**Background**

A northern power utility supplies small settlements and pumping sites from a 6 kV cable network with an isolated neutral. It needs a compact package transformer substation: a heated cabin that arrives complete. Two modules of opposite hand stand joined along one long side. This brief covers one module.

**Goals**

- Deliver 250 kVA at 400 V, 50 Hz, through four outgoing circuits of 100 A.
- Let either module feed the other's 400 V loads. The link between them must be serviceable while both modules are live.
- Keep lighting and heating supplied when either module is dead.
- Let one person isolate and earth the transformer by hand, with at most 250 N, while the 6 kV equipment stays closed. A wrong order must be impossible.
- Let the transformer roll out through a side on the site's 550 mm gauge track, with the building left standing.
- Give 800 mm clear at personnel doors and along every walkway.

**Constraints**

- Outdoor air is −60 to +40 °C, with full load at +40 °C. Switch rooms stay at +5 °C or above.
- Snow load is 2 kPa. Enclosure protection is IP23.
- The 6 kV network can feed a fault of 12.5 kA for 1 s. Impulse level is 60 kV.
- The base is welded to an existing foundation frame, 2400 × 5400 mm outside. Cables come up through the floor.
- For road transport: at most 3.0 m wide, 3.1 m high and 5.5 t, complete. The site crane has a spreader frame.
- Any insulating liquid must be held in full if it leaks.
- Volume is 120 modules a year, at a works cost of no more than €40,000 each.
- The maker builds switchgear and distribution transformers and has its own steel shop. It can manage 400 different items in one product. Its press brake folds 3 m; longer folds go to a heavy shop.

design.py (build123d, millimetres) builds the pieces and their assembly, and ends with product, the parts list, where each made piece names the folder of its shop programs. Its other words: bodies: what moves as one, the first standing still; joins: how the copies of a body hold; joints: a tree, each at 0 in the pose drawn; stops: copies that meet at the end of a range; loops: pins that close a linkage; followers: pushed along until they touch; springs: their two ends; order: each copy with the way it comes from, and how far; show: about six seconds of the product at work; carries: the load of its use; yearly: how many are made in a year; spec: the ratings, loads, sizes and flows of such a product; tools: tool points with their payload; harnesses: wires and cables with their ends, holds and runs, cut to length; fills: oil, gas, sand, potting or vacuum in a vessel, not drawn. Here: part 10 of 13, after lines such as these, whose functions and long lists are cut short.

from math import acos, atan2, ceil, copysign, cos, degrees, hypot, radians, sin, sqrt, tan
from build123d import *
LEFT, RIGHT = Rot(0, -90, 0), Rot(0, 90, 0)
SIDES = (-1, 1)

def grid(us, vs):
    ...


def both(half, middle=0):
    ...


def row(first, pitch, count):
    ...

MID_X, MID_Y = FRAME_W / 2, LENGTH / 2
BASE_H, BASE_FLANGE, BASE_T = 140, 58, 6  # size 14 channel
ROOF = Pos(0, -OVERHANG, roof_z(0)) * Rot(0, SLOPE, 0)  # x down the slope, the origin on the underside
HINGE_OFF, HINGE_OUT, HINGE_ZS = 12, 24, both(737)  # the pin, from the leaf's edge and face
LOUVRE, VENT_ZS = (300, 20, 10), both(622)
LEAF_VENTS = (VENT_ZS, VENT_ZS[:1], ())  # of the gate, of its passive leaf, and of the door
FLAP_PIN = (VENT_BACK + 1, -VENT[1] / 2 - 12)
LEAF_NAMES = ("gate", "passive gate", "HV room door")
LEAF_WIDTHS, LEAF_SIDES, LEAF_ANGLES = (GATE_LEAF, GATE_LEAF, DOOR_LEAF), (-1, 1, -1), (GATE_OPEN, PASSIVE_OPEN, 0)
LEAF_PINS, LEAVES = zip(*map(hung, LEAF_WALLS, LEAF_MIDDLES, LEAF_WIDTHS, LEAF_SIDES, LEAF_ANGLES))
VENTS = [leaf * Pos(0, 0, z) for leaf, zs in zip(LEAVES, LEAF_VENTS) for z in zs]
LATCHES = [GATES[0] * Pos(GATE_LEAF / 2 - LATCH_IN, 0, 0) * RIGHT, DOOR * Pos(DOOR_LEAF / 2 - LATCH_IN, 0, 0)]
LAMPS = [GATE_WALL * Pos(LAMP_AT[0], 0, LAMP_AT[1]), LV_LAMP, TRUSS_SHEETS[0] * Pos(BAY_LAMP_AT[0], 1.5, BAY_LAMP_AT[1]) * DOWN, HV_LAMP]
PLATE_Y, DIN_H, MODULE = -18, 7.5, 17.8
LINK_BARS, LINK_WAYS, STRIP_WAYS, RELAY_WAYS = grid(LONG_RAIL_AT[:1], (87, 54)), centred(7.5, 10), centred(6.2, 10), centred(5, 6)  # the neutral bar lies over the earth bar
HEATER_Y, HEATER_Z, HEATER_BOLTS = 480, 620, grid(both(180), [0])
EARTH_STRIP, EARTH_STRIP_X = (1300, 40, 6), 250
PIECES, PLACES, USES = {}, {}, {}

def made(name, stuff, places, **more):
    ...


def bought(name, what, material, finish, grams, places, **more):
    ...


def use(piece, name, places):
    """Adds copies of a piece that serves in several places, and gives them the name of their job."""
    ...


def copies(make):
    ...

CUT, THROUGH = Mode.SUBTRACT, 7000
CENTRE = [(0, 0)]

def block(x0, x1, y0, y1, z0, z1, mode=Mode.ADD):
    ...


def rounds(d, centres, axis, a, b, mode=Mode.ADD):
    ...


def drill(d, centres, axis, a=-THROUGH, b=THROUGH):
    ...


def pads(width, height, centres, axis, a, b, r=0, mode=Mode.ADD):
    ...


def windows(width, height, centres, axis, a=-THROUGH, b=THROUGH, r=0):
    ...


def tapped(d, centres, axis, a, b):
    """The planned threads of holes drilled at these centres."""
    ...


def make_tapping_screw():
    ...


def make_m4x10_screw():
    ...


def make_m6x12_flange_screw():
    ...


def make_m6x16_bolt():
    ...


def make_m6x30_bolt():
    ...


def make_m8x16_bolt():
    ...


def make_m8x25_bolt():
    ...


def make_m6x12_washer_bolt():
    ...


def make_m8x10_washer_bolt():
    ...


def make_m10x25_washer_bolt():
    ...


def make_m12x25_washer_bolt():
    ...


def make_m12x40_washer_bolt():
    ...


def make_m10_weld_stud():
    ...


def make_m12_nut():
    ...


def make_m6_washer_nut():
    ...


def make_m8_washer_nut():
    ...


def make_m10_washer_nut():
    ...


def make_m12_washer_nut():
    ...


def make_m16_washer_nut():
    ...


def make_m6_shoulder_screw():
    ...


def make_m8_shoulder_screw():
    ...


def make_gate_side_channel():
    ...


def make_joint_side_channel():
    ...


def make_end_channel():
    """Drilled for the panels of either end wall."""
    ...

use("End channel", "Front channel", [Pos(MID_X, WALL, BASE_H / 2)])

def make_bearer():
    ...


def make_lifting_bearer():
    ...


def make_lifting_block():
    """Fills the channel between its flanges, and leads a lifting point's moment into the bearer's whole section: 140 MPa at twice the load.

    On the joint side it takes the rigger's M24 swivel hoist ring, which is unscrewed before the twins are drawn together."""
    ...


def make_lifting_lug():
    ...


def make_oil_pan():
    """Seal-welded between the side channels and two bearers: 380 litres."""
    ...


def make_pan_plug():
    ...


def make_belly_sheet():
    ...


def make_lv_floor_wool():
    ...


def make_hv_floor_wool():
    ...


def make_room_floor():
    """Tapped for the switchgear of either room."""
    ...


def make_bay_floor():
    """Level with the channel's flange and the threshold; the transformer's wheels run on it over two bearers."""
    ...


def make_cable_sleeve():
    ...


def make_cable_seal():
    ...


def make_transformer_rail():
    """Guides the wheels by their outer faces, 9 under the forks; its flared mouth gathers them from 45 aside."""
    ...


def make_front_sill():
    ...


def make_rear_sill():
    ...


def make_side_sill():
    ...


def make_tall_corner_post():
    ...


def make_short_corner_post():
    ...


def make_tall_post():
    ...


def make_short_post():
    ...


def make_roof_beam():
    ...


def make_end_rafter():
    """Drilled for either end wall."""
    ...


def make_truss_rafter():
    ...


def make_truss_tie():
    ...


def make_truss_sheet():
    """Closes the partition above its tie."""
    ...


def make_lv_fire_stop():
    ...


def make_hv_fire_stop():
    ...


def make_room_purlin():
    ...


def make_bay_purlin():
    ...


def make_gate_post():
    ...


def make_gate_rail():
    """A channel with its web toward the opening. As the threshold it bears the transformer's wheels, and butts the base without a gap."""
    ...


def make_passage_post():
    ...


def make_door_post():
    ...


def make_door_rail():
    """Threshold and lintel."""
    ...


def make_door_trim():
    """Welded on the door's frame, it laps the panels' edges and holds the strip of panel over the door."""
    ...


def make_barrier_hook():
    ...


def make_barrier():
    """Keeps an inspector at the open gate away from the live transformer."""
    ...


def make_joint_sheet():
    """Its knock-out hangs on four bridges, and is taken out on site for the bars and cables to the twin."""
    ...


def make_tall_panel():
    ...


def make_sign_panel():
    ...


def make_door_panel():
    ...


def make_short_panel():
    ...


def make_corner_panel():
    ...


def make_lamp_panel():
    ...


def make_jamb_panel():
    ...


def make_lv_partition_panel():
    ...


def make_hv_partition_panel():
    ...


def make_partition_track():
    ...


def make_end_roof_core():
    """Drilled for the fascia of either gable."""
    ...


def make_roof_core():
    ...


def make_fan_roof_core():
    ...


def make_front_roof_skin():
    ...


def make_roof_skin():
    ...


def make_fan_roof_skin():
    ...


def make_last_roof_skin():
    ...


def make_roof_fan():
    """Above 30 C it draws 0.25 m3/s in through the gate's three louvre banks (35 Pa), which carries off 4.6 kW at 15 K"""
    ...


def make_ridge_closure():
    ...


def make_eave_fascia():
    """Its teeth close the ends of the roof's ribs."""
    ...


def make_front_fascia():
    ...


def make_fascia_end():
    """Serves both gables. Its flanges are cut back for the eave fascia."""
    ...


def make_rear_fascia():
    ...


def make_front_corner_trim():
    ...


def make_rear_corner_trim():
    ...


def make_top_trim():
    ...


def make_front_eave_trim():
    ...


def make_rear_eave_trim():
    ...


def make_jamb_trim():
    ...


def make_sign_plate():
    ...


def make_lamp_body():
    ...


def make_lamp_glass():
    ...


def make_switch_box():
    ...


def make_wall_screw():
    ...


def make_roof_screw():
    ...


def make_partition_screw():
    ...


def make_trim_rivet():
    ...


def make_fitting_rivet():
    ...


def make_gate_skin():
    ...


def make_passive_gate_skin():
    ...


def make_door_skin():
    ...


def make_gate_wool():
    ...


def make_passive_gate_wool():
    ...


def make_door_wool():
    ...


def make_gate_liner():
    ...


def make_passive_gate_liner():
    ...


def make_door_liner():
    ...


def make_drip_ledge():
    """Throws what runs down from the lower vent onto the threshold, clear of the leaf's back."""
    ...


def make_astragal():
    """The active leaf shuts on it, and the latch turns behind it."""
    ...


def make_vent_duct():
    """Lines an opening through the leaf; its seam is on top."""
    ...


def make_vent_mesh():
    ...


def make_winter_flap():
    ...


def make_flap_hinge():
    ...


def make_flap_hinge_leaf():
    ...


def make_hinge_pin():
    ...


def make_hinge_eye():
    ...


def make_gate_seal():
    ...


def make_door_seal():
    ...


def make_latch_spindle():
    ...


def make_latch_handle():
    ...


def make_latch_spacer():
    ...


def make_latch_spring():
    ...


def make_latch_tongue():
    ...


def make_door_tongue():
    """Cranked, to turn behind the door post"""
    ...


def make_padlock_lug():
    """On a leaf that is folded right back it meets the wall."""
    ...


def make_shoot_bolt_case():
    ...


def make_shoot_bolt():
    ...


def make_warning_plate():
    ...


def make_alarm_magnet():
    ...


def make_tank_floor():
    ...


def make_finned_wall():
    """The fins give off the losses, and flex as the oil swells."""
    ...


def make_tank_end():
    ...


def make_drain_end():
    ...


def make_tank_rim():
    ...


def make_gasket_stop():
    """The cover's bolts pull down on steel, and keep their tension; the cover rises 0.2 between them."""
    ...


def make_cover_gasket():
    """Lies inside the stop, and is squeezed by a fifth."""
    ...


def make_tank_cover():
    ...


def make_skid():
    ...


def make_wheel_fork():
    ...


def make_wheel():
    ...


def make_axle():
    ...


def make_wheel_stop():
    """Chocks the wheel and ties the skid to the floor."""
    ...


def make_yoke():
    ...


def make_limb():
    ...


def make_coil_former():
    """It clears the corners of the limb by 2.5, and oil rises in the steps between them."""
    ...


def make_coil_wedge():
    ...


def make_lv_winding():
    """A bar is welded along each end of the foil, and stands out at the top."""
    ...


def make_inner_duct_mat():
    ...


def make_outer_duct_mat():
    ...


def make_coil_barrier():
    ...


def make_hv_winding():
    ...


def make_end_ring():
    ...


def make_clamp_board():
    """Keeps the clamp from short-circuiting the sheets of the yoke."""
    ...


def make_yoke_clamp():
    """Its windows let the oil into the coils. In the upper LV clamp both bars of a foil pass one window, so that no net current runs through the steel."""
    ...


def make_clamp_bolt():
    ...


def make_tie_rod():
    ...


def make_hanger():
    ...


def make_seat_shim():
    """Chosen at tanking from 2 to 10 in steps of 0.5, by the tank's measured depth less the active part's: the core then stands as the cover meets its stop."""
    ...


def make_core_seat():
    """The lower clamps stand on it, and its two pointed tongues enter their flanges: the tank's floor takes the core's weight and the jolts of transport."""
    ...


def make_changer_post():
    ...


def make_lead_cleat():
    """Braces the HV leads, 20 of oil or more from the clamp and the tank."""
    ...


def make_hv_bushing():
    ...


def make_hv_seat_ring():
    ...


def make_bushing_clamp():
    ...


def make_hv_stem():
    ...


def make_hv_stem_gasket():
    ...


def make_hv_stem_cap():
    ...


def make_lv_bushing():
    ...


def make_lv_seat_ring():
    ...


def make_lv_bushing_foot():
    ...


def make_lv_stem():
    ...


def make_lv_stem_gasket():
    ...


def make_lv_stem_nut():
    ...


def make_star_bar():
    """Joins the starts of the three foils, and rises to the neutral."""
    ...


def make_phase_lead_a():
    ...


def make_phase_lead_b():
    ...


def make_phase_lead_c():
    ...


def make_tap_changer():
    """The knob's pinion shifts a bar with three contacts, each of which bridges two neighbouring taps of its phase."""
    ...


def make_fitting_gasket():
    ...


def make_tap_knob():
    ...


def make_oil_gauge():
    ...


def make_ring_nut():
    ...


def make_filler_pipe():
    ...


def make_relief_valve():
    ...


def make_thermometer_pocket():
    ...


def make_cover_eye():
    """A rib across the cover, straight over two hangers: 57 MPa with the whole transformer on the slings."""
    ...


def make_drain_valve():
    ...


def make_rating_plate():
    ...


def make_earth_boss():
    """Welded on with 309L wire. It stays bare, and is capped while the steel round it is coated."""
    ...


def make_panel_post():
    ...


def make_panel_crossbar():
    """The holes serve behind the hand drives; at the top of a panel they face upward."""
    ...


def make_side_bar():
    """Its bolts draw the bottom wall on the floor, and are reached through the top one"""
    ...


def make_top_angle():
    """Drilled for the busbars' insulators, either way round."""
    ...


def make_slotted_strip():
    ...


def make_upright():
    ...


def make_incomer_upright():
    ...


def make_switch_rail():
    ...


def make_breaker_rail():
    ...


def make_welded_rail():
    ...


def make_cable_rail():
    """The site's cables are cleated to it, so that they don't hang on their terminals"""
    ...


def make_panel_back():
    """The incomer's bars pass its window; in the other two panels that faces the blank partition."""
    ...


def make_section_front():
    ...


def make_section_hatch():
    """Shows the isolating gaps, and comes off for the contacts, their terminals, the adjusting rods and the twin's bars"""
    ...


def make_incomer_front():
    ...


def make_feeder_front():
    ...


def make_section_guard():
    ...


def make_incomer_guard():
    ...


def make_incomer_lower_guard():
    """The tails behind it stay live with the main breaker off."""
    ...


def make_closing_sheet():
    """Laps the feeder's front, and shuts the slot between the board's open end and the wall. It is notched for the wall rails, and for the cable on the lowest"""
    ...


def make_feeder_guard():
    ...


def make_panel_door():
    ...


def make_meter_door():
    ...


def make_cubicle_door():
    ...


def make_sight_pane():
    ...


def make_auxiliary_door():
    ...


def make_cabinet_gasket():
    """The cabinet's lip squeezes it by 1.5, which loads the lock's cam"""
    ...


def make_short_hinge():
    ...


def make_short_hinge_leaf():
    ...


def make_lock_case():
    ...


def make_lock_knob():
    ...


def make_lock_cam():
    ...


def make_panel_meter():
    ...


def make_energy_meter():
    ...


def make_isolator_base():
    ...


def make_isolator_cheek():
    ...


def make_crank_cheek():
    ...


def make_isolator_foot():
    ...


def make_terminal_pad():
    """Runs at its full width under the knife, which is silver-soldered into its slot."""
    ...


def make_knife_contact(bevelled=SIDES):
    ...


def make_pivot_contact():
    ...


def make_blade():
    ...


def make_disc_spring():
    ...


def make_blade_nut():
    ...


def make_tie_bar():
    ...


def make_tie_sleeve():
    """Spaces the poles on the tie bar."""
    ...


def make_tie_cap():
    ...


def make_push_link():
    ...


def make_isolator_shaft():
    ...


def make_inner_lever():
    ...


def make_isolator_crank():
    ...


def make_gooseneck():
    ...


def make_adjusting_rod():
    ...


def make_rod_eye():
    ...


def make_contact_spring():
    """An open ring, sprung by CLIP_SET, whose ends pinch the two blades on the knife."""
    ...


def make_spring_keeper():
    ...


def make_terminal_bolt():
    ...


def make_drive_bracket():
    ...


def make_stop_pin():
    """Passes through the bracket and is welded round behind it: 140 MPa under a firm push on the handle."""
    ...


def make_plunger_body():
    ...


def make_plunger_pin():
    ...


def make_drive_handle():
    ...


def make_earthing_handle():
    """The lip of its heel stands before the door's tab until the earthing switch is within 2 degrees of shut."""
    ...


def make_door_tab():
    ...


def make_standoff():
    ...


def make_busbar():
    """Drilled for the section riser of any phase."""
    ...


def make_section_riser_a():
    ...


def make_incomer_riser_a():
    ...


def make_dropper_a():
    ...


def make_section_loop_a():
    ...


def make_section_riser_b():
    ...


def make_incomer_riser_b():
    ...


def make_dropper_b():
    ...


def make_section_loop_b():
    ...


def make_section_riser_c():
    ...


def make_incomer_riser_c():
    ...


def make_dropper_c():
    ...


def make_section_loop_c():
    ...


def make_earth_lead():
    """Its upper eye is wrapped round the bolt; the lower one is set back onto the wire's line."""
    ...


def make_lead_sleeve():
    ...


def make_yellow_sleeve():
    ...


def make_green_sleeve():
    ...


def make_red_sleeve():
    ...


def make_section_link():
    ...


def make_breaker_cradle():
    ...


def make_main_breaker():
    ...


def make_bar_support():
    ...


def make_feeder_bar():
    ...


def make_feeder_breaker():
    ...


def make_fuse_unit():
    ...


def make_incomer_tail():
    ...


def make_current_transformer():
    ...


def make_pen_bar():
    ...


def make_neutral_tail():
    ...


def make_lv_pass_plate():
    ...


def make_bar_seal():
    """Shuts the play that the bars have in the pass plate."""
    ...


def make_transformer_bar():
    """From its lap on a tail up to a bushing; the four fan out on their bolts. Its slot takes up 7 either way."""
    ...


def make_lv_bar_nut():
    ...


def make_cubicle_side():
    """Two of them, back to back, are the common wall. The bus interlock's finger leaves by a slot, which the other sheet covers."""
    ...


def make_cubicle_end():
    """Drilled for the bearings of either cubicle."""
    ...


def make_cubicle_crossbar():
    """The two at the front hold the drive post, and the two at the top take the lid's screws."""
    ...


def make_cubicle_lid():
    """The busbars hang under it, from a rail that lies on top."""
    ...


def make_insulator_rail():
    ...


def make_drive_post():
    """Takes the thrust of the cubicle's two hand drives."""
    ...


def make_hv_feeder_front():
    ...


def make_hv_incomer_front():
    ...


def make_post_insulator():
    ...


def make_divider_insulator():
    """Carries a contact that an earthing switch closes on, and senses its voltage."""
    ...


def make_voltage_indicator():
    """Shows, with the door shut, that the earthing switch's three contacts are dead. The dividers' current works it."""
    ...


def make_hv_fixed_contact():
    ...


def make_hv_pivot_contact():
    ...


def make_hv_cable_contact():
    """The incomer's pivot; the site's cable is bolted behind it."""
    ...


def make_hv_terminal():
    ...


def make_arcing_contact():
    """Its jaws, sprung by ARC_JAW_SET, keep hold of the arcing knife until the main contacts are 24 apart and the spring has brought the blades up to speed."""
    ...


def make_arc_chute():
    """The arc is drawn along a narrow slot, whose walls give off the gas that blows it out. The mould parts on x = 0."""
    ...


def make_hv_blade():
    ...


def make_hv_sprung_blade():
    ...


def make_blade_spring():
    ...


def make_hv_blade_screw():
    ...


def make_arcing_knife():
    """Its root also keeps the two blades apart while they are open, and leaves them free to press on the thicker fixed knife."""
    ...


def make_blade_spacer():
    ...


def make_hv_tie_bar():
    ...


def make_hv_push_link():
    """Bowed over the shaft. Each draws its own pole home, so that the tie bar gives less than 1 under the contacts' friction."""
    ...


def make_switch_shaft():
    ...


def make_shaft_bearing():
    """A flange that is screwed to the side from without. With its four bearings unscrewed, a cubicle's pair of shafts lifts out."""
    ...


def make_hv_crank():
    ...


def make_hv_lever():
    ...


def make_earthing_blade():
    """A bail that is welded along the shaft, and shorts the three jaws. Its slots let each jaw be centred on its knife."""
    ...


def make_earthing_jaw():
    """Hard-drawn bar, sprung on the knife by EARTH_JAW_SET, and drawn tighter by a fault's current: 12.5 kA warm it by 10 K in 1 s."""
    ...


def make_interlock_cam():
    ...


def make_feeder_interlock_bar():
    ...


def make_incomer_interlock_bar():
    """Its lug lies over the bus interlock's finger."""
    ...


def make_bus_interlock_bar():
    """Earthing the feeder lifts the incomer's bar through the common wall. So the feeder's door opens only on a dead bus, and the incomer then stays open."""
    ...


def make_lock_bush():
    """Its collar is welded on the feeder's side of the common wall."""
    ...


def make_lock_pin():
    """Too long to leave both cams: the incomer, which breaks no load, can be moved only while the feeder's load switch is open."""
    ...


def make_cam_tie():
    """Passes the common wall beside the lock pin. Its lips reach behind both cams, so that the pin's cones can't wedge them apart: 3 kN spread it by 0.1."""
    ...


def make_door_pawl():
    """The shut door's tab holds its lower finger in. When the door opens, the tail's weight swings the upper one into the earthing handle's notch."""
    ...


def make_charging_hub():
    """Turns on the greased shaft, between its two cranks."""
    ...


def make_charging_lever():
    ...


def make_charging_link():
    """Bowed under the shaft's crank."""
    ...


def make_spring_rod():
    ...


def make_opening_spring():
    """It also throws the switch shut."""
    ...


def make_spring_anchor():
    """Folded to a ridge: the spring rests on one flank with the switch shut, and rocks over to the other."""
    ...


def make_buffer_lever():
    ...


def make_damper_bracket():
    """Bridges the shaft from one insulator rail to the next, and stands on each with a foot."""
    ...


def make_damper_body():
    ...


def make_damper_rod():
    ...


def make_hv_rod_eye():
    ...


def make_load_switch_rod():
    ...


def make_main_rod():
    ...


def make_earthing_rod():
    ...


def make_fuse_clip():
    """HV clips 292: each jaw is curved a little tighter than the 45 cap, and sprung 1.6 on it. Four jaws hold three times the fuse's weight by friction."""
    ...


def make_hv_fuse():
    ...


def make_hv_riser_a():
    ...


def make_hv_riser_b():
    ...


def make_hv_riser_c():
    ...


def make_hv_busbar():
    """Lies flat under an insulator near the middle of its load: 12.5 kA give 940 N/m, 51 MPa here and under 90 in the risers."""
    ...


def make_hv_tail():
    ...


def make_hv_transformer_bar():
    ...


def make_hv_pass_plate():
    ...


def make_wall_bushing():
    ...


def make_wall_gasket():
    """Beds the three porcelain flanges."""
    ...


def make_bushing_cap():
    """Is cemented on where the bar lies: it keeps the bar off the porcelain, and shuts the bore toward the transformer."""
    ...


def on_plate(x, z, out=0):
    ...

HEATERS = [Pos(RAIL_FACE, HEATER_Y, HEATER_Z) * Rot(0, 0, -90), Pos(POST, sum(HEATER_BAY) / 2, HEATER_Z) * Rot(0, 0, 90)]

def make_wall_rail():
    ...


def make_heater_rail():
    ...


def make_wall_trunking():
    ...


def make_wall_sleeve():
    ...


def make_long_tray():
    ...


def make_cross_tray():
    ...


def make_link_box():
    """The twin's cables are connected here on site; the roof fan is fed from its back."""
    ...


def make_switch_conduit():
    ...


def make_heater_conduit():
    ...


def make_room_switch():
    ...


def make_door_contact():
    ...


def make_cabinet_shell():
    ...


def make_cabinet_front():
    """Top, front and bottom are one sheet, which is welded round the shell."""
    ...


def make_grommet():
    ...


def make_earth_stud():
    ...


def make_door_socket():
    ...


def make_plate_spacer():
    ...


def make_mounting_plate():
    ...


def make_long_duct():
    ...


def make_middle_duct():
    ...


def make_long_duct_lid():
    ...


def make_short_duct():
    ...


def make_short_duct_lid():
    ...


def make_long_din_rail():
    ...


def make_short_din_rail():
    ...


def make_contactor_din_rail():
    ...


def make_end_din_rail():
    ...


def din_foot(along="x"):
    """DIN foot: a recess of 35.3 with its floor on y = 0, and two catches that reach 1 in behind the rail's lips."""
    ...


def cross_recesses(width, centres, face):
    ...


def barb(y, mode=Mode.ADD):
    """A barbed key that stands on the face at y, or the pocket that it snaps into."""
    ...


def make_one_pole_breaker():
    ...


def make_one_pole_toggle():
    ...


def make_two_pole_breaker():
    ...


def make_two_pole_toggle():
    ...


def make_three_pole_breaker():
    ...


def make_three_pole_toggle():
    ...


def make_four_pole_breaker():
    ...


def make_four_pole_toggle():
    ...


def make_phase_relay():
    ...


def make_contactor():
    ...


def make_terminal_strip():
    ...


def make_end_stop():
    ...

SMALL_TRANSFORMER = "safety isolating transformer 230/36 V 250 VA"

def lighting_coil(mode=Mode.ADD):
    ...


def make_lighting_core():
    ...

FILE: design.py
@bought("Lighting coil", SMALL_TRANSFORMER, "copper", "#5b3226 varnish", 900, PLACES["Lighting core"])
def make_lighting_coil():
    with BuildPart() as p:
        lighting_coil()
    return p.part


@bought("Link holder", "DIN rail holder for a 6 x 9 link bar", "PA6", "#1f56a8 plastic", 10, [on_plate(*at, DIN_H) for at in LINK_BARS])
def make_link_holder():
    with BuildPart() as p:
        block(-39, 39, -9, 5, -6, 6)
        barb(-9)
        din_foot("z")
    return p.part


@bought("Link bar", "brass link bar 6 x 9, 10 ways", "brass", "brass", 35, PLACES["Link holder"])
def make_link_bar():
    with BuildPart() as p:
        block(-39, 39, -18, -9, -3, 3)
        rounds(5.5, grid(LINK_WAYS, [0]), "y", -22, -18)
        cross_recesses(4, grid(LINK_WAYS, [0]), -22)
        drill(5, grid(LINK_WAYS, [-14]), "z")
        barb(-9, CUT)
    return p.part


@bought("Heater", "wall convector 230 V 1000 W with thermostat and thermal fuse", "steel", "white paint", 4200, HEATERS)
def make_heater():
    with BuildPart() as p:
        pads(80, 380, [(-42, -215)], "x", -230, 230, r=12)
        windows(400, 6, grid([0], row(-100, 12, 5)), "y", -82, -76)
        pads(30, 120, [(u, -45) for u, _ in HEATER_BOLTS], "y", -2, 0)
        drill(6.6, HEATER_BOLTS, "y")
    return p.part


@made("Earth strip", {"material": "mild steel S235", "finish": "black paint"}, [Pos(EARTH_STRIP_X, MID_Y, BASE_H + EARTH_STRIP[1] / 2)],
      threads=tapped(8, CENTRE, "x", EARTH_STRIP[2], 0))
def make_earth_strip():
    """Takes the tank's lead and the fitters' portable earths; the welded frame bonds everything else."""
    with BuildPart() as p:
        pads(*EARTH_STRIP[:2], CENTRE, "x", 0, EARTH_STRIP[2])
        drill(13.5, grid(both(500), [0]), "x")
        drill(8, CENTRE, "x")
    return p.part


use("M8x10 washer bolt", "Strip bolt", [PLACES["Earth strip"][0] * Pos(EARTH_STRIP[2], 0, 0) * RIGHT])


if __name__ == "__main__":
    assembly = Compound(children=[
        *copies(make_tapping_screw),  # Tapping screw
        *copies(make_m4x10_screw),  # M4x10 screw
        *copies(make_m6x12_flange_screw),  # M6x12 flange screw
        *copies(make_m6x16_bolt),  # M6x16 bolt
        *copies(make_m6x30_bolt),  # M6x30 bolt
        *copies(make_m8x16_bolt),  # M8x16 bolt
        *copies(make_m8x25_bolt),  # M8x25 bolt
        *copies(make_m6x12_washer_bolt),  # M6x12 washer bolt
        *copies(make_m8x10_washer_bolt),  # M8x10 washer bolt
        *copies(make_m10x25_washer_bolt),  # M10x25 washer bolt
        *copies(make_m12x25_washer_bolt),  # M12x25 washer bolt
        *copies(make_m12x40_washer_bolt),  # M12x40 washer bolt
        *copies(make_m10_weld_stud),  # M10 weld stud
        *copies(make_m12_nut),  # M12 nut
        *copies(make_m6_washer_nut),  # M6 washer nut
        *copies(make_m8_washer_nut),  # M8 washer nut
        *copies(make_m10_washer_nut),  # M10 washer nut
        *copies(make_m12_washer_nut),  # M12 washer nut
        *copies(make_m16_washer_nut),  # M16 washer nut
        *copies(make_m6_shoulder_screw),  # M6 shoulder screw
        *copies(make_m8_shoulder_screw),  # M8 shoulder screw
        *copies(make_gate_side_channel),  # Gate side channel
        *copies(make_joint_side_channel),  # Joint side channel
        *copies(make_end_channel),  # End channel
        *copies(make_bearer),  # Bearer
        *copies(make_lifting_bearer),  # Lifting bearer
        *copies(make_lifting_block),  # Lifting block
        *copies(make_lifting_lug),  # Lifting lug
        *copies(make_oil_pan),  # Oil pan
        *copies(make_pan_plug),  # Pan plug
        *copies(make_belly_sheet),  # Belly sheet
        *copies(make_lv_floor_wool),  # LV floor wool
        *copies(make_hv_floor_wool),  # HV floor wool
        *copies(make_room_floor),  # Room floor
        *copies(make_bay_floor),  # Bay floor
        *copies(make_cable_sleeve),  # Cable sleeve
        *copies(make_cable_seal),  # Cable seal
        *copies(make_transformer_rail),  # Transformer rail
        *copies(make_front_sill),  # Front sill
        *copies(make_rear_sill),  # Rear sill
        *copies(make_side_sill),  # Side sill
        *copies(make_tall_corner_post),  # Tall corner post
        *copies(make_short_corner_post),  # Short corner post
        *copies(make_tall_post),  # Tall post
        *copies(make_short_post),  # Short post
        *copies(make_roof_beam),  # Roof beam
        *copies(make_end_rafter),  # End rafter
        *copies(make_truss_rafter),  # Truss rafter
        *copies(make_truss_tie),  # Truss tie
        *copies(make_truss_sheet),  # Truss sheet
        *copies(make_lv_fire_stop),  # LV fire stop
        *copies(make_hv_fire_stop),  # HV fire stop
        *copies(make_room_purlin),  # Room purlin
        *copies(make_bay_purlin),  # Bay purlin
        *copies(make_gate_post),  # Gate post
        *copies(make_gate_rail),  # Gate rail
        *copies(make_passage_post),  # Passage post
        *copies(make_door_post),  # Door post
        *copies(make_door_rail),  # Door rail
        *copies(make_door_trim),  # Door trim
        *copies(make_barrier_hook),  # Barrier hook
        *copies(make_barrier),  # Barrier
        *copies(make_joint_sheet),  # Joint sheet
        *copies(make_tall_panel),  # Tall panel
        *copies(make_sign_panel),  # Sign panel
        *copies(make_door_panel),  # Door panel
        *copies(make_short_panel),  # Short panel
        *copies(make_corner_panel),  # Corner panel
        *copies(make_lamp_panel),  # Lamp panel
        *copies(make_jamb_panel),  # Jamb panel
        *copies(make_lv_partition_panel),  # LV partition panel
        *copies(make_hv_partition_panel),  # HV partition panel
        *copies(make_partition_track),  # Partition track
        *copies(make_end_roof_core),  # End roof core
        *copies(make_roof_core),  # Roof core
        *copies(make_fan_roof_core),  # Fan roof core
        *copies(make_front_roof_skin),  # Front roof skin
        *copies(make_roof_skin),  # Roof skin
        *copies(make_fan_roof_skin),  # Fan roof skin
        *copies(make_last_roof_skin),  # Last roof skin
        *copies(make_roof_fan),  # Roof fan
        *copies(make_ridge_closure),  # Ridge closure
        *copies(make_eave_fascia),  # Eave fascia
        *copies(make_front_fascia),  # Front fascia
        *copies(make_fascia_end),  # Fascia end
        *copies(make_rear_fascia),  # Rear fascia
        *copies(make_front_corner_trim),  # Front corner trim
        *copies(make_rear_corner_trim),  # Rear corner trim
        *copies(make_top_trim),  # Top trim
        *copies(make_front_eave_trim),  # Front eave trim
        *copies(make_rear_eave_trim),  # Rear eave trim
        *copies(make_jamb_trim),  # Jamb trim
        *copies(make_sign_plate),  # Sign plate
        *copies(make_lamp_body),  # Lamp body
        *copies(make_lamp_glass),  # Lamp glass
        *copies(make_switch_box),  # Switch box
        *copies(make_wall_screw),  # Wall screw
        *copies(make_roof_screw),  # Roof screw
        *copies(make_partition_screw),  # Partition screw
        *copies(make_trim_rivet),  # Trim rivet
        *copies(make_fitting_rivet),  # Fitting rivet
        *copies(make_gate_skin),  # Gate skin
        *copies(make_passive_gate_skin),  # Passive gate skin
        *copies(make_door_skin),  # Door skin
        *copies(make_gate_wool),  # Gate wool
        *copies(make_passive_gate_wool),  # Passive gate wool
        *copies(make_door_wool),  # Door wool
        *copies(make_gate_liner),  # Gate liner
        *copies(make_passive_gate_liner),  # Passive gate liner
        *copies(make_door_liner),  # Door liner
        *copies(make_drip_ledge),  # Drip ledge
        *copies(make_astragal),  # Astragal
        *copies(make_vent_duct),  # Vent duct
        *copies(make_vent_mesh),  # Vent mesh
        *copies(make_winter_flap),  # Winter flap
        *copies(make_flap_hinge),  # Flap hinge
        *copies(make_flap_hinge_leaf),  # Flap hinge leaf
        *copies(make_hinge_pin),  # Hinge pin
        *copies(make_hinge_eye),  # Hinge eye
        *copies(make_gate_seal),  # Gate seal
        *copies(make_door_seal),  # Door seal
        *copies(make_latch_spindle),  # Latch spindle
        *copies(make_latch_handle),  # Latch handle
        *copies(make_latch_spacer),  # Latch spacer
        *copies(make_latch_spring),  # Latch spring
        *copies(make_latch_tongue),  # Latch tongue
        *copies(make_door_tongue),  # Door tongue
        *copies(make_padlock_lug),  # Padlock lug
        *copies(make_shoot_bolt_case),  # Shoot bolt case
        *copies(make_shoot_bolt),  # Shoot bolt
        *copies(make_warning_plate),  # Warning plate
        *copies(make_alarm_magnet),  # Alarm magnet
        *copies(make_tank_floor),  # Tank floor
        *copies(make_finned_wall),  # Finned wall
        *copies(make_tank_end),  # Tank end

        *copies(make_drain_end),  # Drain end
        *copies(make_tank_rim),  # Tank rim
        *copies(make_gasket_stop),  # Gasket stop
        *copies(make_cover_gasket),  # Cover gasket
        *copies(make_tank_cover),  # Tank cover
        *copies(make_skid),  # Skid
        *copies(make_wheel_fork),  # Wheel fork
        *copies(make_wheel),  # Wheel
        *copies(make_axle),  # Axle
        *copies(make_wheel_stop),  # Wheel stop
        *copies(make_yoke),  # Yoke
        *copies(make_limb),  # Limb
        *copies(make_coil_former),  # Coil former
        *copies(make_coil_wedge),  # Coil wedge
        *copies(make_lv_winding),  # LV winding
        *copies(make_inner_duct_mat),  # Inner duct mat
        *copies(make_outer_duct_mat),  # Outer duct mat
        *copies(make_coil_barrier),  # Coil barrier
        *copies(make_hv_winding),  # HV winding
        *copies(make_end_ring),  # End ring
        *copies(make_clamp_board),  # Clamp board
        *copies(make_yoke_clamp),  # Yoke clamp
        *copies(make_clamp_bolt),  # Clamp bolt
        *copies(make_tie_rod),  # Tie rod
        *copies(make_hanger),  # Hanger
        *copies(make_seat_shim),  # Seat shim
        *copies(make_core_seat),  # Core seat
        *copies(make_changer_post),  # Changer post
        *copies(make_lead_cleat),  # Lead cleat
        *copies(make_hv_bushing),  # HV bushing
        *copies(make_hv_seat_ring),  # HV seat ring
        *copies(make_bushing_clamp),  # Bushing clamp
        *copies(make_hv_stem),  # HV stem
        *copies(make_hv_stem_gasket),  # HV stem gasket
        *copies(make_hv_stem_cap),  # HV stem cap
        *copies(make_lv_bushing),  # LV bushing
        *copies(make_lv_seat_ring),  # LV seat ring
        *copies(make_lv_bushing_foot),  # LV bushing foot
        *copies(make_lv_stem),  # LV stem
        *copies(make_lv_stem_gasket),  # LV stem gasket
        *copies(make_lv_stem_nut),  # LV stem nut
        *copies(make_star_bar),  # Star bar
        *copies(make_phase_lead_a),  # Phase lead A
        *copies(make_phase_lead_b),  # Phase lead B
        *copies(make_phase_lead_c),  # Phase lead C
        *copies(make_tap_changer),  # Tap changer
        *copies(make_fitting_gasket),  # Fitting gasket
        *copies(make_tap_knob),  # Tap knob
        *copies(make_oil_gauge),  # Oil gauge
        *copies(make_ring_nut),  # Ring nut
        *copies(make_filler_pipe),  # Filler pipe
        *copies(make_relief_valve),  # Relief valve
        *copies(make_thermometer_pocket),  # Thermometer pocket
        *copies(make_cover_eye),  # Cover eye
        *copies(make_drain_valve),  # Drain valve
        *copies(make_rating_plate),  # Rating plate
        *copies(make_earth_boss),  # Earth boss
        *copies(make_panel_post),  # Panel post
        *copies(make_panel_crossbar),  # Panel crossbar
        *copies(make_side_bar),  # Side bar
        *copies(make_top_angle),  # Top angle
        *copies(make_slotted_strip),  # Slotted strip
        *copies(make_upright),  # Upright
        *copies(make_incomer_upright),  # Incomer upright
        *copies(make_switch_rail),  # Switch rail
        *copies(make_breaker_rail),  # Breaker rail
        *copies(make_welded_rail),  # Welded rail
        *copies(make_cable_rail),  # Cable rail
        *copies(make_panel_back),  # Panel back
        *copies(make_section_front),  # Section front
        *copies(make_section_hatch),  # Section hatch
        *copies(make_incomer_front),  # Incomer front
        *copies(make_feeder_front),  # Feeder front
        *copies(make_section_guard),  # Section guard
        *copies(make_incomer_guard),  # Incomer guard
        *copies(make_incomer_lower_guard),  # Incomer lower guard
        *copies(make_closing_sheet),  # Closing sheet
        *copies(make_feeder_guard),  # Feeder guard
        *copies(make_panel_door),  # Panel door
        *copies(make_meter_door),  # Meter door
        *copies(make_cubicle_door),  # Cubicle door
        *copies(make_sight_pane),  # Sight pane
        *copies(make_auxiliary_door),  # Auxiliary door
        *copies(make_cabinet_gasket),  # Cabinet gasket
        *copies(make_short_hinge),  # Short hinge
        *copies(make_short_hinge_leaf),  # Short hinge leaf
        *copies(make_lock_case),  # Lock case
        *copies(make_lock_knob),  # Lock knob
        *copies(make_lock_cam),  # Lock cam
        *copies(make_panel_meter),  # Panel meter
        *copies(make_energy_meter),  # Energy meter
        *copies(make_isolator_base),  # Isolator base
        *copies(make_isolator_cheek),  # Isolator cheek
        *copies(make_crank_cheek),  # Crank cheek
        *copies(make_isolator_foot),  # Isolator foot
        *copies(make_terminal_pad),  # Terminal pad
        *copies(make_knife_contact),  # Knife contact
        *copies(make_pivot_contact),  # Pivot contact
        *copies(make_blade),  # Blade
        *copies(make_disc_spring),  # Disc spring
        *copies(make_blade_nut),  # Blade nut
        *copies(make_tie_bar),  # Tie bar
        *copies(make_tie_sleeve),  # Tie sleeve
        *copies(make_tie_cap),  # Tie cap
        *copies(make_push_link),  # Push link
        *copies(make_isolator_shaft),  # Isolator shaft
        *copies(make_inner_lever),  # Inner lever
        *copies(make_isolator_crank),  # Isolator crank
        *copies(make_gooseneck),  # Gooseneck
        *copies(make_adjusting_rod),  # Adjusting rod
        *copies(make_rod_eye),  # Rod eye
        *copies(make_contact_spring),  # Contact spring
        *copies(make_spring_keeper),  # Spring keeper
        *copies(make_terminal_bolt),  # Terminal bolt
        *copies(make_drive_bracket),  # Drive bracket
        *copies(make_stop_pin),  # Stop pin
        *copies(make_plunger_body),  # Plunger body
        *copies(make_plunger_pin),  # Plunger pin
        *copies(make_drive_handle),  # Drive handle
        *copies(make_earthing_handle),  # Earthing handle
        *copies(make_door_tab),  # Door tab
        *copies(make_standoff),  # Standoff
        *copies(make_busbar),  # Busbar
        *copies(make_section_riser_a),  # Section riser A
        *copies(make_incomer_riser_a),  # Incomer riser A
        *copies(make_dropper_a),  # Dropper A
        *copies(make_section_loop_a),  # Section loop A
        *copies(make_section_riser_b),  # Section riser B
        *copies(make_incomer_riser_b),  # Incomer riser B
        *copies(make_dropper_b),  # Dropper B
        *copies(make_section_loop_b),  # Section loop B
        *copies(make_section_riser_c),  # Section riser C
        *copies(make_incomer_riser_c),  # Incomer riser C
        *copies(make_dropper_c),  # Dropper C
        *copies(make_section_loop_c),  # Section loop C
        *copies(make_earth_lead),  # Earth lead
        *copies(make_lead_sleeve),  # Lead sleeve
        *copies(make_yellow_sleeve),  # Yellow sleeve
        *copies(make_green_sleeve),  # Green sleeve
        *copies(make_red_sleeve),  # Red sleeve
        *copies(make_section_link),  # Section link
        *copies(make_breaker_cradle),  # Breaker cradle
        *copies(make_main_breaker),  # Main breaker
        *copies(make_bar_support),  # Bar support
        *copies(make_feeder_bar),  # Feeder bar
        *copies(make_feeder_breaker),  # Feeder breaker
        *copies(make_fuse_unit),  # Fuse unit
        *copies(make_incomer_tail),  # Incomer tail
        *copies(make_current_transformer),  # Current transformer
        *copies(make_pen_bar),  # PEN bar
        *copies(make_neutral_tail),  # Neutral tail
        *copies(make_lv_pass_plate),  # LV pass plate
        *copies(make_bar_seal),  # Bar seal
        *copies(make_transformer_bar),  # Transformer bar
        *copies(make_lv_bar_nut),  # LV bar nut
        *copies(make_cubicle_side),  # Cubicle side
        *copies(make_cubicle_end),  # Cubicle end
        *copies(make_cubicle_crossbar),  # Cubicle crossbar
        *copies(make_cubicle_lid),  # Cubicle lid
        *copies(make_insulator_rail),  # Insulator rail
        *copies(make_drive_post),  # Drive post
        *copies(make_hv_feeder_front),  # HV feeder front
        *copies(make_hv_incomer_front),  # HV incomer front
        *copies(make_post_insulator),  # Post insulator
        *copies(make_divider_insulator),  # Divider insulator
        *copies(make_voltage_indicator),  # Voltage indicator
        *copies(make_hv_fixed_contact),  # HV fixed contact
        *copies(make_hv_pivot_contact),  # HV pivot contact
        *copies(make_hv_cable_contact),  # HV cable contact
        *copies(make_hv_terminal),  # HV terminal
        *copies(make_arcing_contact),  # Arcing contact
        *copies(make_arc_chute),  # Arc chute
        *copies(make_hv_blade),  # HV blade
        *copies(make_hv_sprung_blade),  # HV sprung blade
        *copies(make_blade_spring),  # Blade spring
        *copies(make_hv_blade_screw),  # HV blade screw
        *copies(make_arcing_knife),  # Arcing knife
        *copies(make_blade_spacer),  # Blade spacer
        *copies(make_hv_tie_bar),  # HV tie bar
        *copies(make_hv_push_link),  # HV push link
        *copies(make_switch_shaft),  # Switch shaft
        *copies(make_shaft_bearing),  # Shaft bearing
        *copies(make_hv_crank),  # HV crank
        *copies(make_hv_lever),  # HV lever
        *copies(make_earthing_blade),  # Earthing blade
        *copies(make_earthing_jaw),  # Earthing jaw
        *copies(make_interlock_cam),  # Interlock cam
        *copies(make_feeder_interlock_bar),  # Feeder interlock bar
        *copies(make_incomer_interlock_bar),  # Incomer interlock bar
        *copies(make_bus_interlock_bar),  # Bus interlock bar
        *copies(make_lock_bush),  # Lock bush
        *copies(make_lock_pin),  # Lock pin
        *copies(make_cam_tie),  # Cam tie
        *copies(make_door_pawl),  # Door pawl
        *copies(make_charging_hub),  # Charging hub
        *copies(make_charging_lever),  # Charging lever
        *copies(make_charging_link),  # Charging link
        *copies(make_spring_rod),  # Spring rod
        *copies(make_opening_spring),  # Opening spring
        *copies(make_spring_anchor),  # Spring anchor
        *copies(make_buffer_lever),  # Buffer lever
        *copies(make_damper_bracket),  # Damper bracket
        *copies(make_damper_body),  # Damper body
        *copies(make_damper_rod),  # Damper rod
        *copies(make_hv_rod_eye),  # HV rod eye
        *copies(make_load_switch_rod),  # Load switch rod
        *copies(make_main_rod),  # Main rod
        *copies(make_earthing_rod),  # Earthing rod
        *copies(make_fuse_clip),  # Fuse clip
        *copies(make_hv_fuse),  # HV fuse
        *copies(make_hv_riser_a),  # HV riser A
        *copies(make_hv_riser_b),  # HV riser B
        *copies(make_hv_riser_c),  # HV riser C
        *copies(make_hv_busbar),  # HV busbar
        *copies(make_hv_tail),  # HV tail
        *copies(make_hv_transformer_bar),  # HV transformer bar
        *copies(make_hv_pass_plate),  # HV pass plate
        *copies(make_wall_bushing),  # Wall bushing
        *copies(make_wall_gasket),  # Wall gasket
        *copies(make_bushing_cap),  # Bushing cap
        *copies(make_wall_rail),  # Wall rail
        *copies(make_heater_rail),  # Heater rail
        *copies(make_wall_trunking),  # Wall trunking
        *copies(make_wall_sleeve),  # Wall sleeve
        *copies(make_long_tray),  # Long tray
        *copies(make_cross_tray),  # Cross tray
        *copies(make_link_box),  # Link box
        *copies(make_switch_conduit),  # Switch conduit
        *copies(make_heater_conduit),  # Heater conduit
        *copies(make_room_switch),  # Room switch
        *copies(make_door_contact),  # Door contact
        *copies(make_cabinet_shell),  # Cabinet shell
        *copies(make_cabinet_front),  # Cabinet front
        *copies(make_grommet),  # Grommet
        *copies(make_earth_stud),  # Earth stud
        *copies(make_door_socket),  # Door socket
        *copies(make_plate_spacer),  # Plate spacer
        *copies(make_mounting_plate),  # Mounting plate
        *copies(make_long_duct),  # Long duct
        *copies(make_middle_duct),  # Middle duct
        *copies(make_long_duct_lid),  # Long duct lid
        *copies(make_short_duct),  # Short duct
        *copies(make_short_duct_lid),  # Short duct lid
        *copies(make_long_din_rail),  # Long DIN rail
        *copies(make_short_din_rail),  # Short DIN rail
        *copies(make_contactor_din_rail),  # Contactor DIN rail
        *copies(make_end_din_rail),  # End DIN rail
        *copies(make_one_pole_breaker),  # One pole breaker
        *copies(make_one_pole_toggle),  # One pole toggle
        *copies(make_two_pole_breaker),  # Two pole breaker
        *copies(make_two_pole_toggle),  # Two pole toggle
        *copies(make_three_pole_breaker),  # Three pole breaker
        *copies(make_three_pole_toggle),  # Three pole toggle
        *copies(make_four_pole_breaker),  # Four pole breaker
        *copies(make_four_pole_toggle),  # Four pole toggle
        *copies(make_phase_relay),  # Phase relay
        *copies(make_contactor),  # Contactor
        *copies(make_terminal_strip),  # Terminal strip
        *copies(make_end_stop),  # End stop
        *copies(make_lighting_core),  # Lighting core
        *copies(make_lighting_coil),  # Lighting coil
        *copies(make_link_holder),  # Link holder
        *copies(make_link_bar),  # Link bar
        *copies(make_heater),  # Heater
        *copies(make_earth_strip),  # Earth strip
    ])


# ======================================================================== joins, joints and order
JOINS, JOINTS, STOPS, LOOPS, FOLLOWERS, SPRINGS, BODIES = [], [], [], [], [], [], {"frame": []}
X, Y, Z = Vector(1, 0, 0), Vector(0, 1, 0), Vector(0, 0, 1)
OUT = (Z * 40, -X * 2700)  # lifted, and out through the open joint side

def one(name, number):
    piece, before = USES.get(name, (name, 0))
    return f"{piece}-{before + number}"


def some(name, *numbers):
    return [one(name, number) for number in numbers]


def every(*names):
    return [one(name, k + 1) for name in names for k in range(len(PLACES[name]))]


def share(k, count):
    """Gives the copies that belong to the k-th of count like sub-assemblies."""
    def mine(*names):
        return [copy for name in names for copy in every(name)[k * len(PLACES[name]) // count:(k + 1) * len(PLACES[name]) // count]]
    return mine


def named(what):
    return every(what) if isinstance(what, str) else what


def join(kind, first, second):
    """Joins the copies of two lists in turn; each of the shorter list takes an even share of the longer."""
    first, second = named(first), named(second)
    count = max(len(first), len(second))
    JOINS.extend([first[k * len(first) // count], second[k * len(second) // count], kind] for k in range(count))


def spot(frame, x=0, y=0, z=0):
    return [round(v, 3) for v in (frame * Pos(x, y, z)).position]


def way_of(frame, way):
    return (frame * Pos(way)).position - frame.position


def put(what, way=None, travel=150):
    step = {"put": named(what)}
    return step if way is None else {**step, "from": [round(v, 6) for v in way], "travel": travel}


def carry(what, *path):
    """A step with its whole way, from the place outward."""
    return {"put": named(what), "path": [list(move) for move in path]}


def screw_in(what, travel=50):
    """Steps that bring each copy in along its own z."""
    ways = {}
    for copy in named(what):
        name, _, number = copy.rpartition("-")
        ways.setdefault(tuple(round(v, 6) + 0 for v in way_of(PLACES[name][int(number) - 1], Z)), []).append(copy)
    return [put(batch, way, travel) for way, batch in ways.items()]


def one_by_one(what, way, travel=150):
    return [put([copy], way, travel) for copy in named(what)]


def group(name, steps, way=None, travel=150, path=None):
    """Builds a sub-assembly aside, then fits it."""
    return [{"group": name, "steps": steps}, carry(["@" + name], *path) if path else put(["@" + name], way, travel)]


def hinge(name, on, parts, at, axis, span=None, **more):
    BODIES[name] = parts
    JOINTS.append({"name": name, "type": "hinge", "on": on, "moves": name, "at": at, "axis": [round(v, 6) for v in axis],
                   **({"range": list(span)} if span else {}), **more})


def slide(name, on, parts, at, axis, travel, **more):
    hinge(name, on, parts, at, axis, (0, travel), **more, type="slide")


# ---- building
CHANNELS = ("Gate side channel", "Joint side channel")
for channel in CHANNELS:
    for member in ("Front channel", "Rear channel", "Bearer", "Oil pan", "Belly sheet"):
        join("weld", member, channel)
join("weld", "Lifting lug", "Gate side channel")
join("weld", "Lifting block", every(*CHANNELS[::-1]))
join("weld", every("Lifting bearer") * 2, "Lifting block")
join("weld", "Oil pan", some("Bearer", 2, 5))
join("weld", "Room floor", some("Bearer", 1, 2, 5, 6))
join("weld", "Room floor", "Lifting bearer")
join("weld", "Room floor", every("Front channel", "Rear channel"))  # each floor is butt-welded to the channels' flanges all round
for channel in ("Gate side channel", "Joint side channel"):
    join("weld", every("Room floor", "Bay floor"), channel)
join("weld", "Bay floor", some("Bearer", 2, 3, 4, 5))
join("rests", every("LV floor wool", "HV floor wool"), "Belly sheet")
join("weld", "Cable sleeve", "Room floor")
join("weld", ["Earth boss-6"], "Bay floor")
join("press", "Cable seal", "Cable sleeve")
join("weld", "Transformer rail", "Bay floor")
join("weld", ["Front sill-1", "Earth boss-2", "Rear sill-1", "Earth boss-3"], every("Front channel", "Rear channel"))
join("weld", "Side sill", "Gate side channel")
for ends, posts in ((("Joint side channel", "Ridge beam"), every("Tall corner post", "Tall post", "Passage post", "Joint sheet")),
                    (("Gate side channel", "Eave beam"), every("Short corner post", "Short post", "Gate post"))):
    for end in ends:
        join("weld", end, posts)
    join("weld", every("End rafter", "Truss rafter"), ends[1])
join("weld", "Truss tie", some("Tall post", 1, 2))
join("weld", "Truss tie", "Eave beam")
join("weld", "Truss sheet", "Truss rafter")
join("weld", "Truss sheet", "Truss tie")
join("glue", every("LV fire stop", "HV fire stop"), "Truss sheet")
join("weld", "Room purlin", "End rafter")
join("weld", "Room purlin", "Truss rafter")
for k in (1, 2):
    join("weld", "Bay purlin", some("Truss rafter", k))
join("weld", "Gate lintel", "Gate post")
join("weld", "Gate threshold", "Gate post")
join("weld", "Gate threshold", "Gate side channel")
join("weld", "Passage lintel", some("Passage post", 1, 2))
for member in (*some("Door rail", 1, 2), "Door trim-1", "End channel-2", "End rafter-2"):
    join("weld", "Door post", [member])
join("weld", "Barrier hook", "Short post")
join("rests", "Barrier", "Barrier hook")
join("weld", "Partition track", ["Room floor-1", "Truss tie-1", "Room floor-2", "Truss tie-2"])
join("glue", every("LV partition panel", "HV partition panel"), some("Partition track", 1, 3))  # fire sealant
join("weld", "Hinge pin", every("Gate post") + ["Door post-1"])
join("weld", ["Door post-2"], ["Padlock lug-4"])
join("stake", "Outside rivet", ["Lamp body-1", "Switch box-1"] + every("Sign plate") * 2)
join("stake", "Outside rivet", every("Lamp panel", "Sign panel"))
ROOF_CORES = ["End roof core-1", "Roof core-1", "Fan roof core-1", *some("Roof core", 2, 3), "End roof core-2"]
ROOF_SHEETS = ["Front roof skin-1", "Roof skin-1", "Fan roof skin-1", *some("Roof skin", 2, 3), "Last roof skin-1"]
join("glue", "Ridge closure", ROOF_CORES)
join("glue", "Roof fan", "Fan roof skin")  # bedded in sealant, under two roof screws
join("glue", "Gate seal", "Gate post")
join("glue", "Door seal", "Door post")


ROOF_UP = way_of(ROOF, Z)
FRAME_STEPS = [
    put("Gate side channel"), put(some("Lifting block", 3, 4), -X), put("Oil pan", -X), put(every("Bearer", "Lifting bearer"), -X), put("Front channel", -Y), put("Rear channel", Y),
    put("Belly sheet", -X), put(every("LV floor wool", "HV floor wool"), -X, 2400), put(some("Lifting block", 1, 2), -X), put("Joint side channel", -X), put("Lifting lug", X),
    put("Room floor", Z), put("Bay floor", Z),
    put("Cable sleeve", Z, 200), put("Transformer rail", Z), put("Front sill", -Y), put("Rear sill", Y), put("Side sill", X),
    put(every("Tall corner post", "Short corner post", "Short post"), Z), put("Wall rail", Z, 2500), put(some("Partition track", 1, 3), Z),
    put("Eave beam", Z), put("Truss tie", -X), put(some("Partition track", 2, 4), -X),
    *one_by_one(every("LV partition panel", "HV partition panel"), -X, 2700), put("LV pass plate", Y), put("HV pass plate", -Y), *screw_in("Partition screw", 70),
    put(["Earth boss-6"], Z, 50), *screw_in(some("Earth screw", 6) + every("Plate earth bolt")),
    put("Long tray", Z), put("Tall post", -X), put("Ridge beam", Z), put(every("End rafter", "Truss rafter"), Z),
    put(["Truss sheet-1"], -Y), put(["Truss sheet-2"], Y), put(every("LV fire stop", "HV fire stop"), Z, 300), put(every("Room purlin", "Bay purlin"), ROOF_UP),
    put("Gate post", Z, 2400), put(every("Gate lintel", "Gate threshold"), X), put("Barrier hook", -X),
    put("Door post", Z, 2500), put(some("Door rail", 1, 2), Y), put("Door trim", Y),
    *screw_in(some("Earth boss", 2, 3)), *screw_in(some("Earth screw", 2, 3) + every("Pan plug")), put("Cable seal", Z),
    *[put(share(k, len(LAMPS))("Lamp body", "Lamp glass"), way_of(LAMPS[k], -Y)) for k in range(1, len(LAMPS))], carry("Bay lamp screw", Y * 150, Z * 500),
    *[carry(share(k, 2)("Lamp screw"), -Y * side * 100, Z * 500) for k, side in enumerate(SIDES)]]

POST_STEPS = [carry("Barrier", Z * 700, -X * 900, Z * 900), put("Passage post", -X), put("Passage lintel", -X)]
GATE_STEPS = [put(["Padlock lug-4"], Y)]
CLADDING_STEPS = [
    *one_by_one("Joint sheet", -X), *one_by_one(every("Tall panel", "Sign panel", "Door panel", "Short panel", "Corner panel", "Lamp panel", "Jamb panel"), Z, 2500),
    put(every("Front corner trim", "Rear corner trim", "Jamb trim"), Z, 2500),
    *[put(list(panel), ROOF_UP, 200) for panel in zip(ROOF_CORES[::-1], ROOF_SHEETS[::-1])], put("Roof fan", ROOF_UP, 200),
    *screw_in("Wall screw", 130), *screw_in("Roof screw", 170), *screw_in("Lap rivet", 20),
    *one_by_one(every("Front eave trim", "Rear eave trim"), way_of(ROOF, X), 250),
    *one_by_one("Eave fascia", way_of(ROOF, X)), *one_by_one("Ridge closure", way_of(ROOF, -X)),
    put(["Top trim-1"], -Y, 250), put(["Top trim-2"], Y, 250), put(["Front fascia-1", "Fascia end-1"], -Y), put(["Rear fascia-1", "Fascia end-2"], Y),
    put("Sign plate", -Y), *screw_in([rivet for rivet in every("Trim rivet") if rivet not in every("Lap rivet")], 20),
    put("Wall sleeve", X), put("Switch box", X), put(["Lamp body-1", "Lamp glass-1"], X), *screw_in("Outside rivet", 20)]

LEAF_SKINS, LEAF_LINERS = every("Gate skin", "Passive gate skin", "Door skin"), every("Gate liner", "Passive gate liner", "Door liner")
LEAF_SEALS, LEAF_BACKSTOPS = every("Gate seal", "Gate seal", "Door seal"), every("Lamp panel", "Jamb panel", "Short panel")
for k, (name, leaf, side, angle) in enumerate(zip(LEAF_NAMES, LEAVES, LEAF_SIDES, LEAF_ANGLES)):
    mine, inward, skin, liner = share(k, len(LEAVES)), way_of(leaf, Y), [LEAF_SKINS[k]], [LEAF_LINERS[k]]
    filling = [every("Gate wool", "Passive gate wool", "Door wool")[k]]
    parts = skin + liner + filling + mine("Hinge eye", "Alarm magnet") + some("Padlock lug", k + 1)
    join("weld", mine("Hinge eye") + liner + some("Padlock lug", k + 1), skin)
    join("glue", mine("Alarm magnet"), liner)
    hinge(name, "frame", parts, spot(LEAF_PINS[k], z=HINGE_ZS[0]), Z * side, (-angle, 180 - angle), holds_by="hand", lifts_off=True,
          **({} if angle else {"after": {name + " latch": 90}}))
    STOPS.append({"joint": name, "at": -angle, "between": skin + [LEAF_SEALS[k]]})
    STOPS.append({"joint": name, "at": 180 - angle, "between": [one("Padlock lug", k + 1), LEAF_BACKSTOPS[k]]})
    steps = [put(skin), put(some("Padlock lug", k + 1), -inward)]
    lining, lock = [put(filling, inward), put(liner, inward)], []
    if k < 2:
        numbers, ledge = row(1 + len(VENT_ZS) * k, 1, len(LEAF_VENTS[k])), some("Drip ledge", k + 1)
        ducts, meshes, hinges = (some(piece, *numbers) for piece in ("Vent duct", "Vent mesh", "Flap hinge"))
        parts += ducts + meshes + hinges + ledge
        join("weld", ducts + meshes, skin)
        join("weld", hinges, ducts)
        join("weld", some("Flap hinge leaf", *numbers), some("Winter flap", *numbers))
        join("weld", ledge, liner)
        steps += [put(meshes, inward), put(ducts, inward)]
        lining.append(put(ledge, inward))
        for n, level in zip(numbers, ("lower", "upper")):
            pair = [f"Flap hinge-{n}", f"Flap hinge leaf-{n}"]
            hinge(f"{name} {level} flap", name, [f"Winter flap-{n}", pair[1]], spot(VENTS[n - 1], 0, *FLAP_PIN), way_of(leaf, -X), (0, 90), holds_by=pair)
            lining += [put([f"Winter flap-{n}"], inward), put(pair, -Z, 60)]
    steps += lining
    if k == 1:
        parts += every("Astragal", "Shoot bolt case")
        join("weld", "Astragal", liner)
        join("weld", "Shoot bolt case", liner)
        slide("shoot bolt", name, every("Shoot bolt"), spot(PLACES["Shoot bolt"][0], z=80), -Z, 25, holds_by=every("Shoot bolt case", "Shoot bolt"))
        steps += [put(every("Shoot bolt case", "Shoot bolt"), inward), put("Astragal", inward)]
    else:
        n = max(k - 1, 0)
        latch, tongue = share(n, len(LATCHES)), [every("Latch tongue", "Door tongue")[n]]
        parts += latch("Warning plate")
        join("glue", latch("Warning plate"), skin)
        join("weld", latch("Latch handle"), latch("Latch spindle"))
        hinge(name + " latch", name, latch("Latch spindle", "Latch handle", "Latch spacer", "Latch spring", "Latch screw") + tongue,
              spot(LATCHES[n]), inward, holds_by=latch("Latch spacer") + liner)
        lock = [*group(name + " handle", [put(latch("Latch spindle")), put(latch("Latch handle"), -inward)], -inward),
                *[carry([part], *([inward * 500, OUT[1]] if n else [inward * 60])) for part in latch("Latch spacer", "Latch spring") + tongue + latch("Latch screw")],
                put(latch("Warning plate"), -inward, 60)]
    steps += [*[put(list(pair), way_of(leaf, X * side), 100) for pair in zip(mine("Hinge pin"), mine("Hinge eye"))], put(mine("Alarm magnet"), inward)]
    GATE_STEPS += group(name + " leaf", steps, way_of(LEAF_PINS[k], -Y), 300) + lock
GATE_STEPS.append({"put": every("Gate seal", "Door seal"), "in_place": "threaded"})  # strip from the roll, fed behind the welded hinges

# ---- transformer
TANK_WALLS = every("Finned wall", "Tank end", "Drain end")
join("weld", TANK_WALLS + every("Skid", "Core seat"), "Tank floor")
join("glue", "Seat shim", "Core seat")
join("glue", "Coil wedge", "Coil former")
join("weld", TANK_WALLS + every("Gasket stop"), "Tank rim")
for end in ("Tank end", "Drain end"):
    join("weld", "Finned wall", end)
join("weld", "Wheel fork", "Skid")
join("weld", ["Earth boss-1"], "Tank end")
join("glue", "Rating plate", "Drain end")
join("weld", "Drain valve", "Drain end")
join("weld", "Tank cover", every("Hanger", "Changer post", "Bushing stud", "Filler pipe", "Thermometer pocket", "Cover eye"))
for yoke in every("Yoke"):
    join("glue", "Limb", [yoke])  # varnish and bands
COIL_LAYERS = ("Coil former", "LV winding", "Inner duct mat", "Coil barrier", "Outer duct mat", "HV winding")
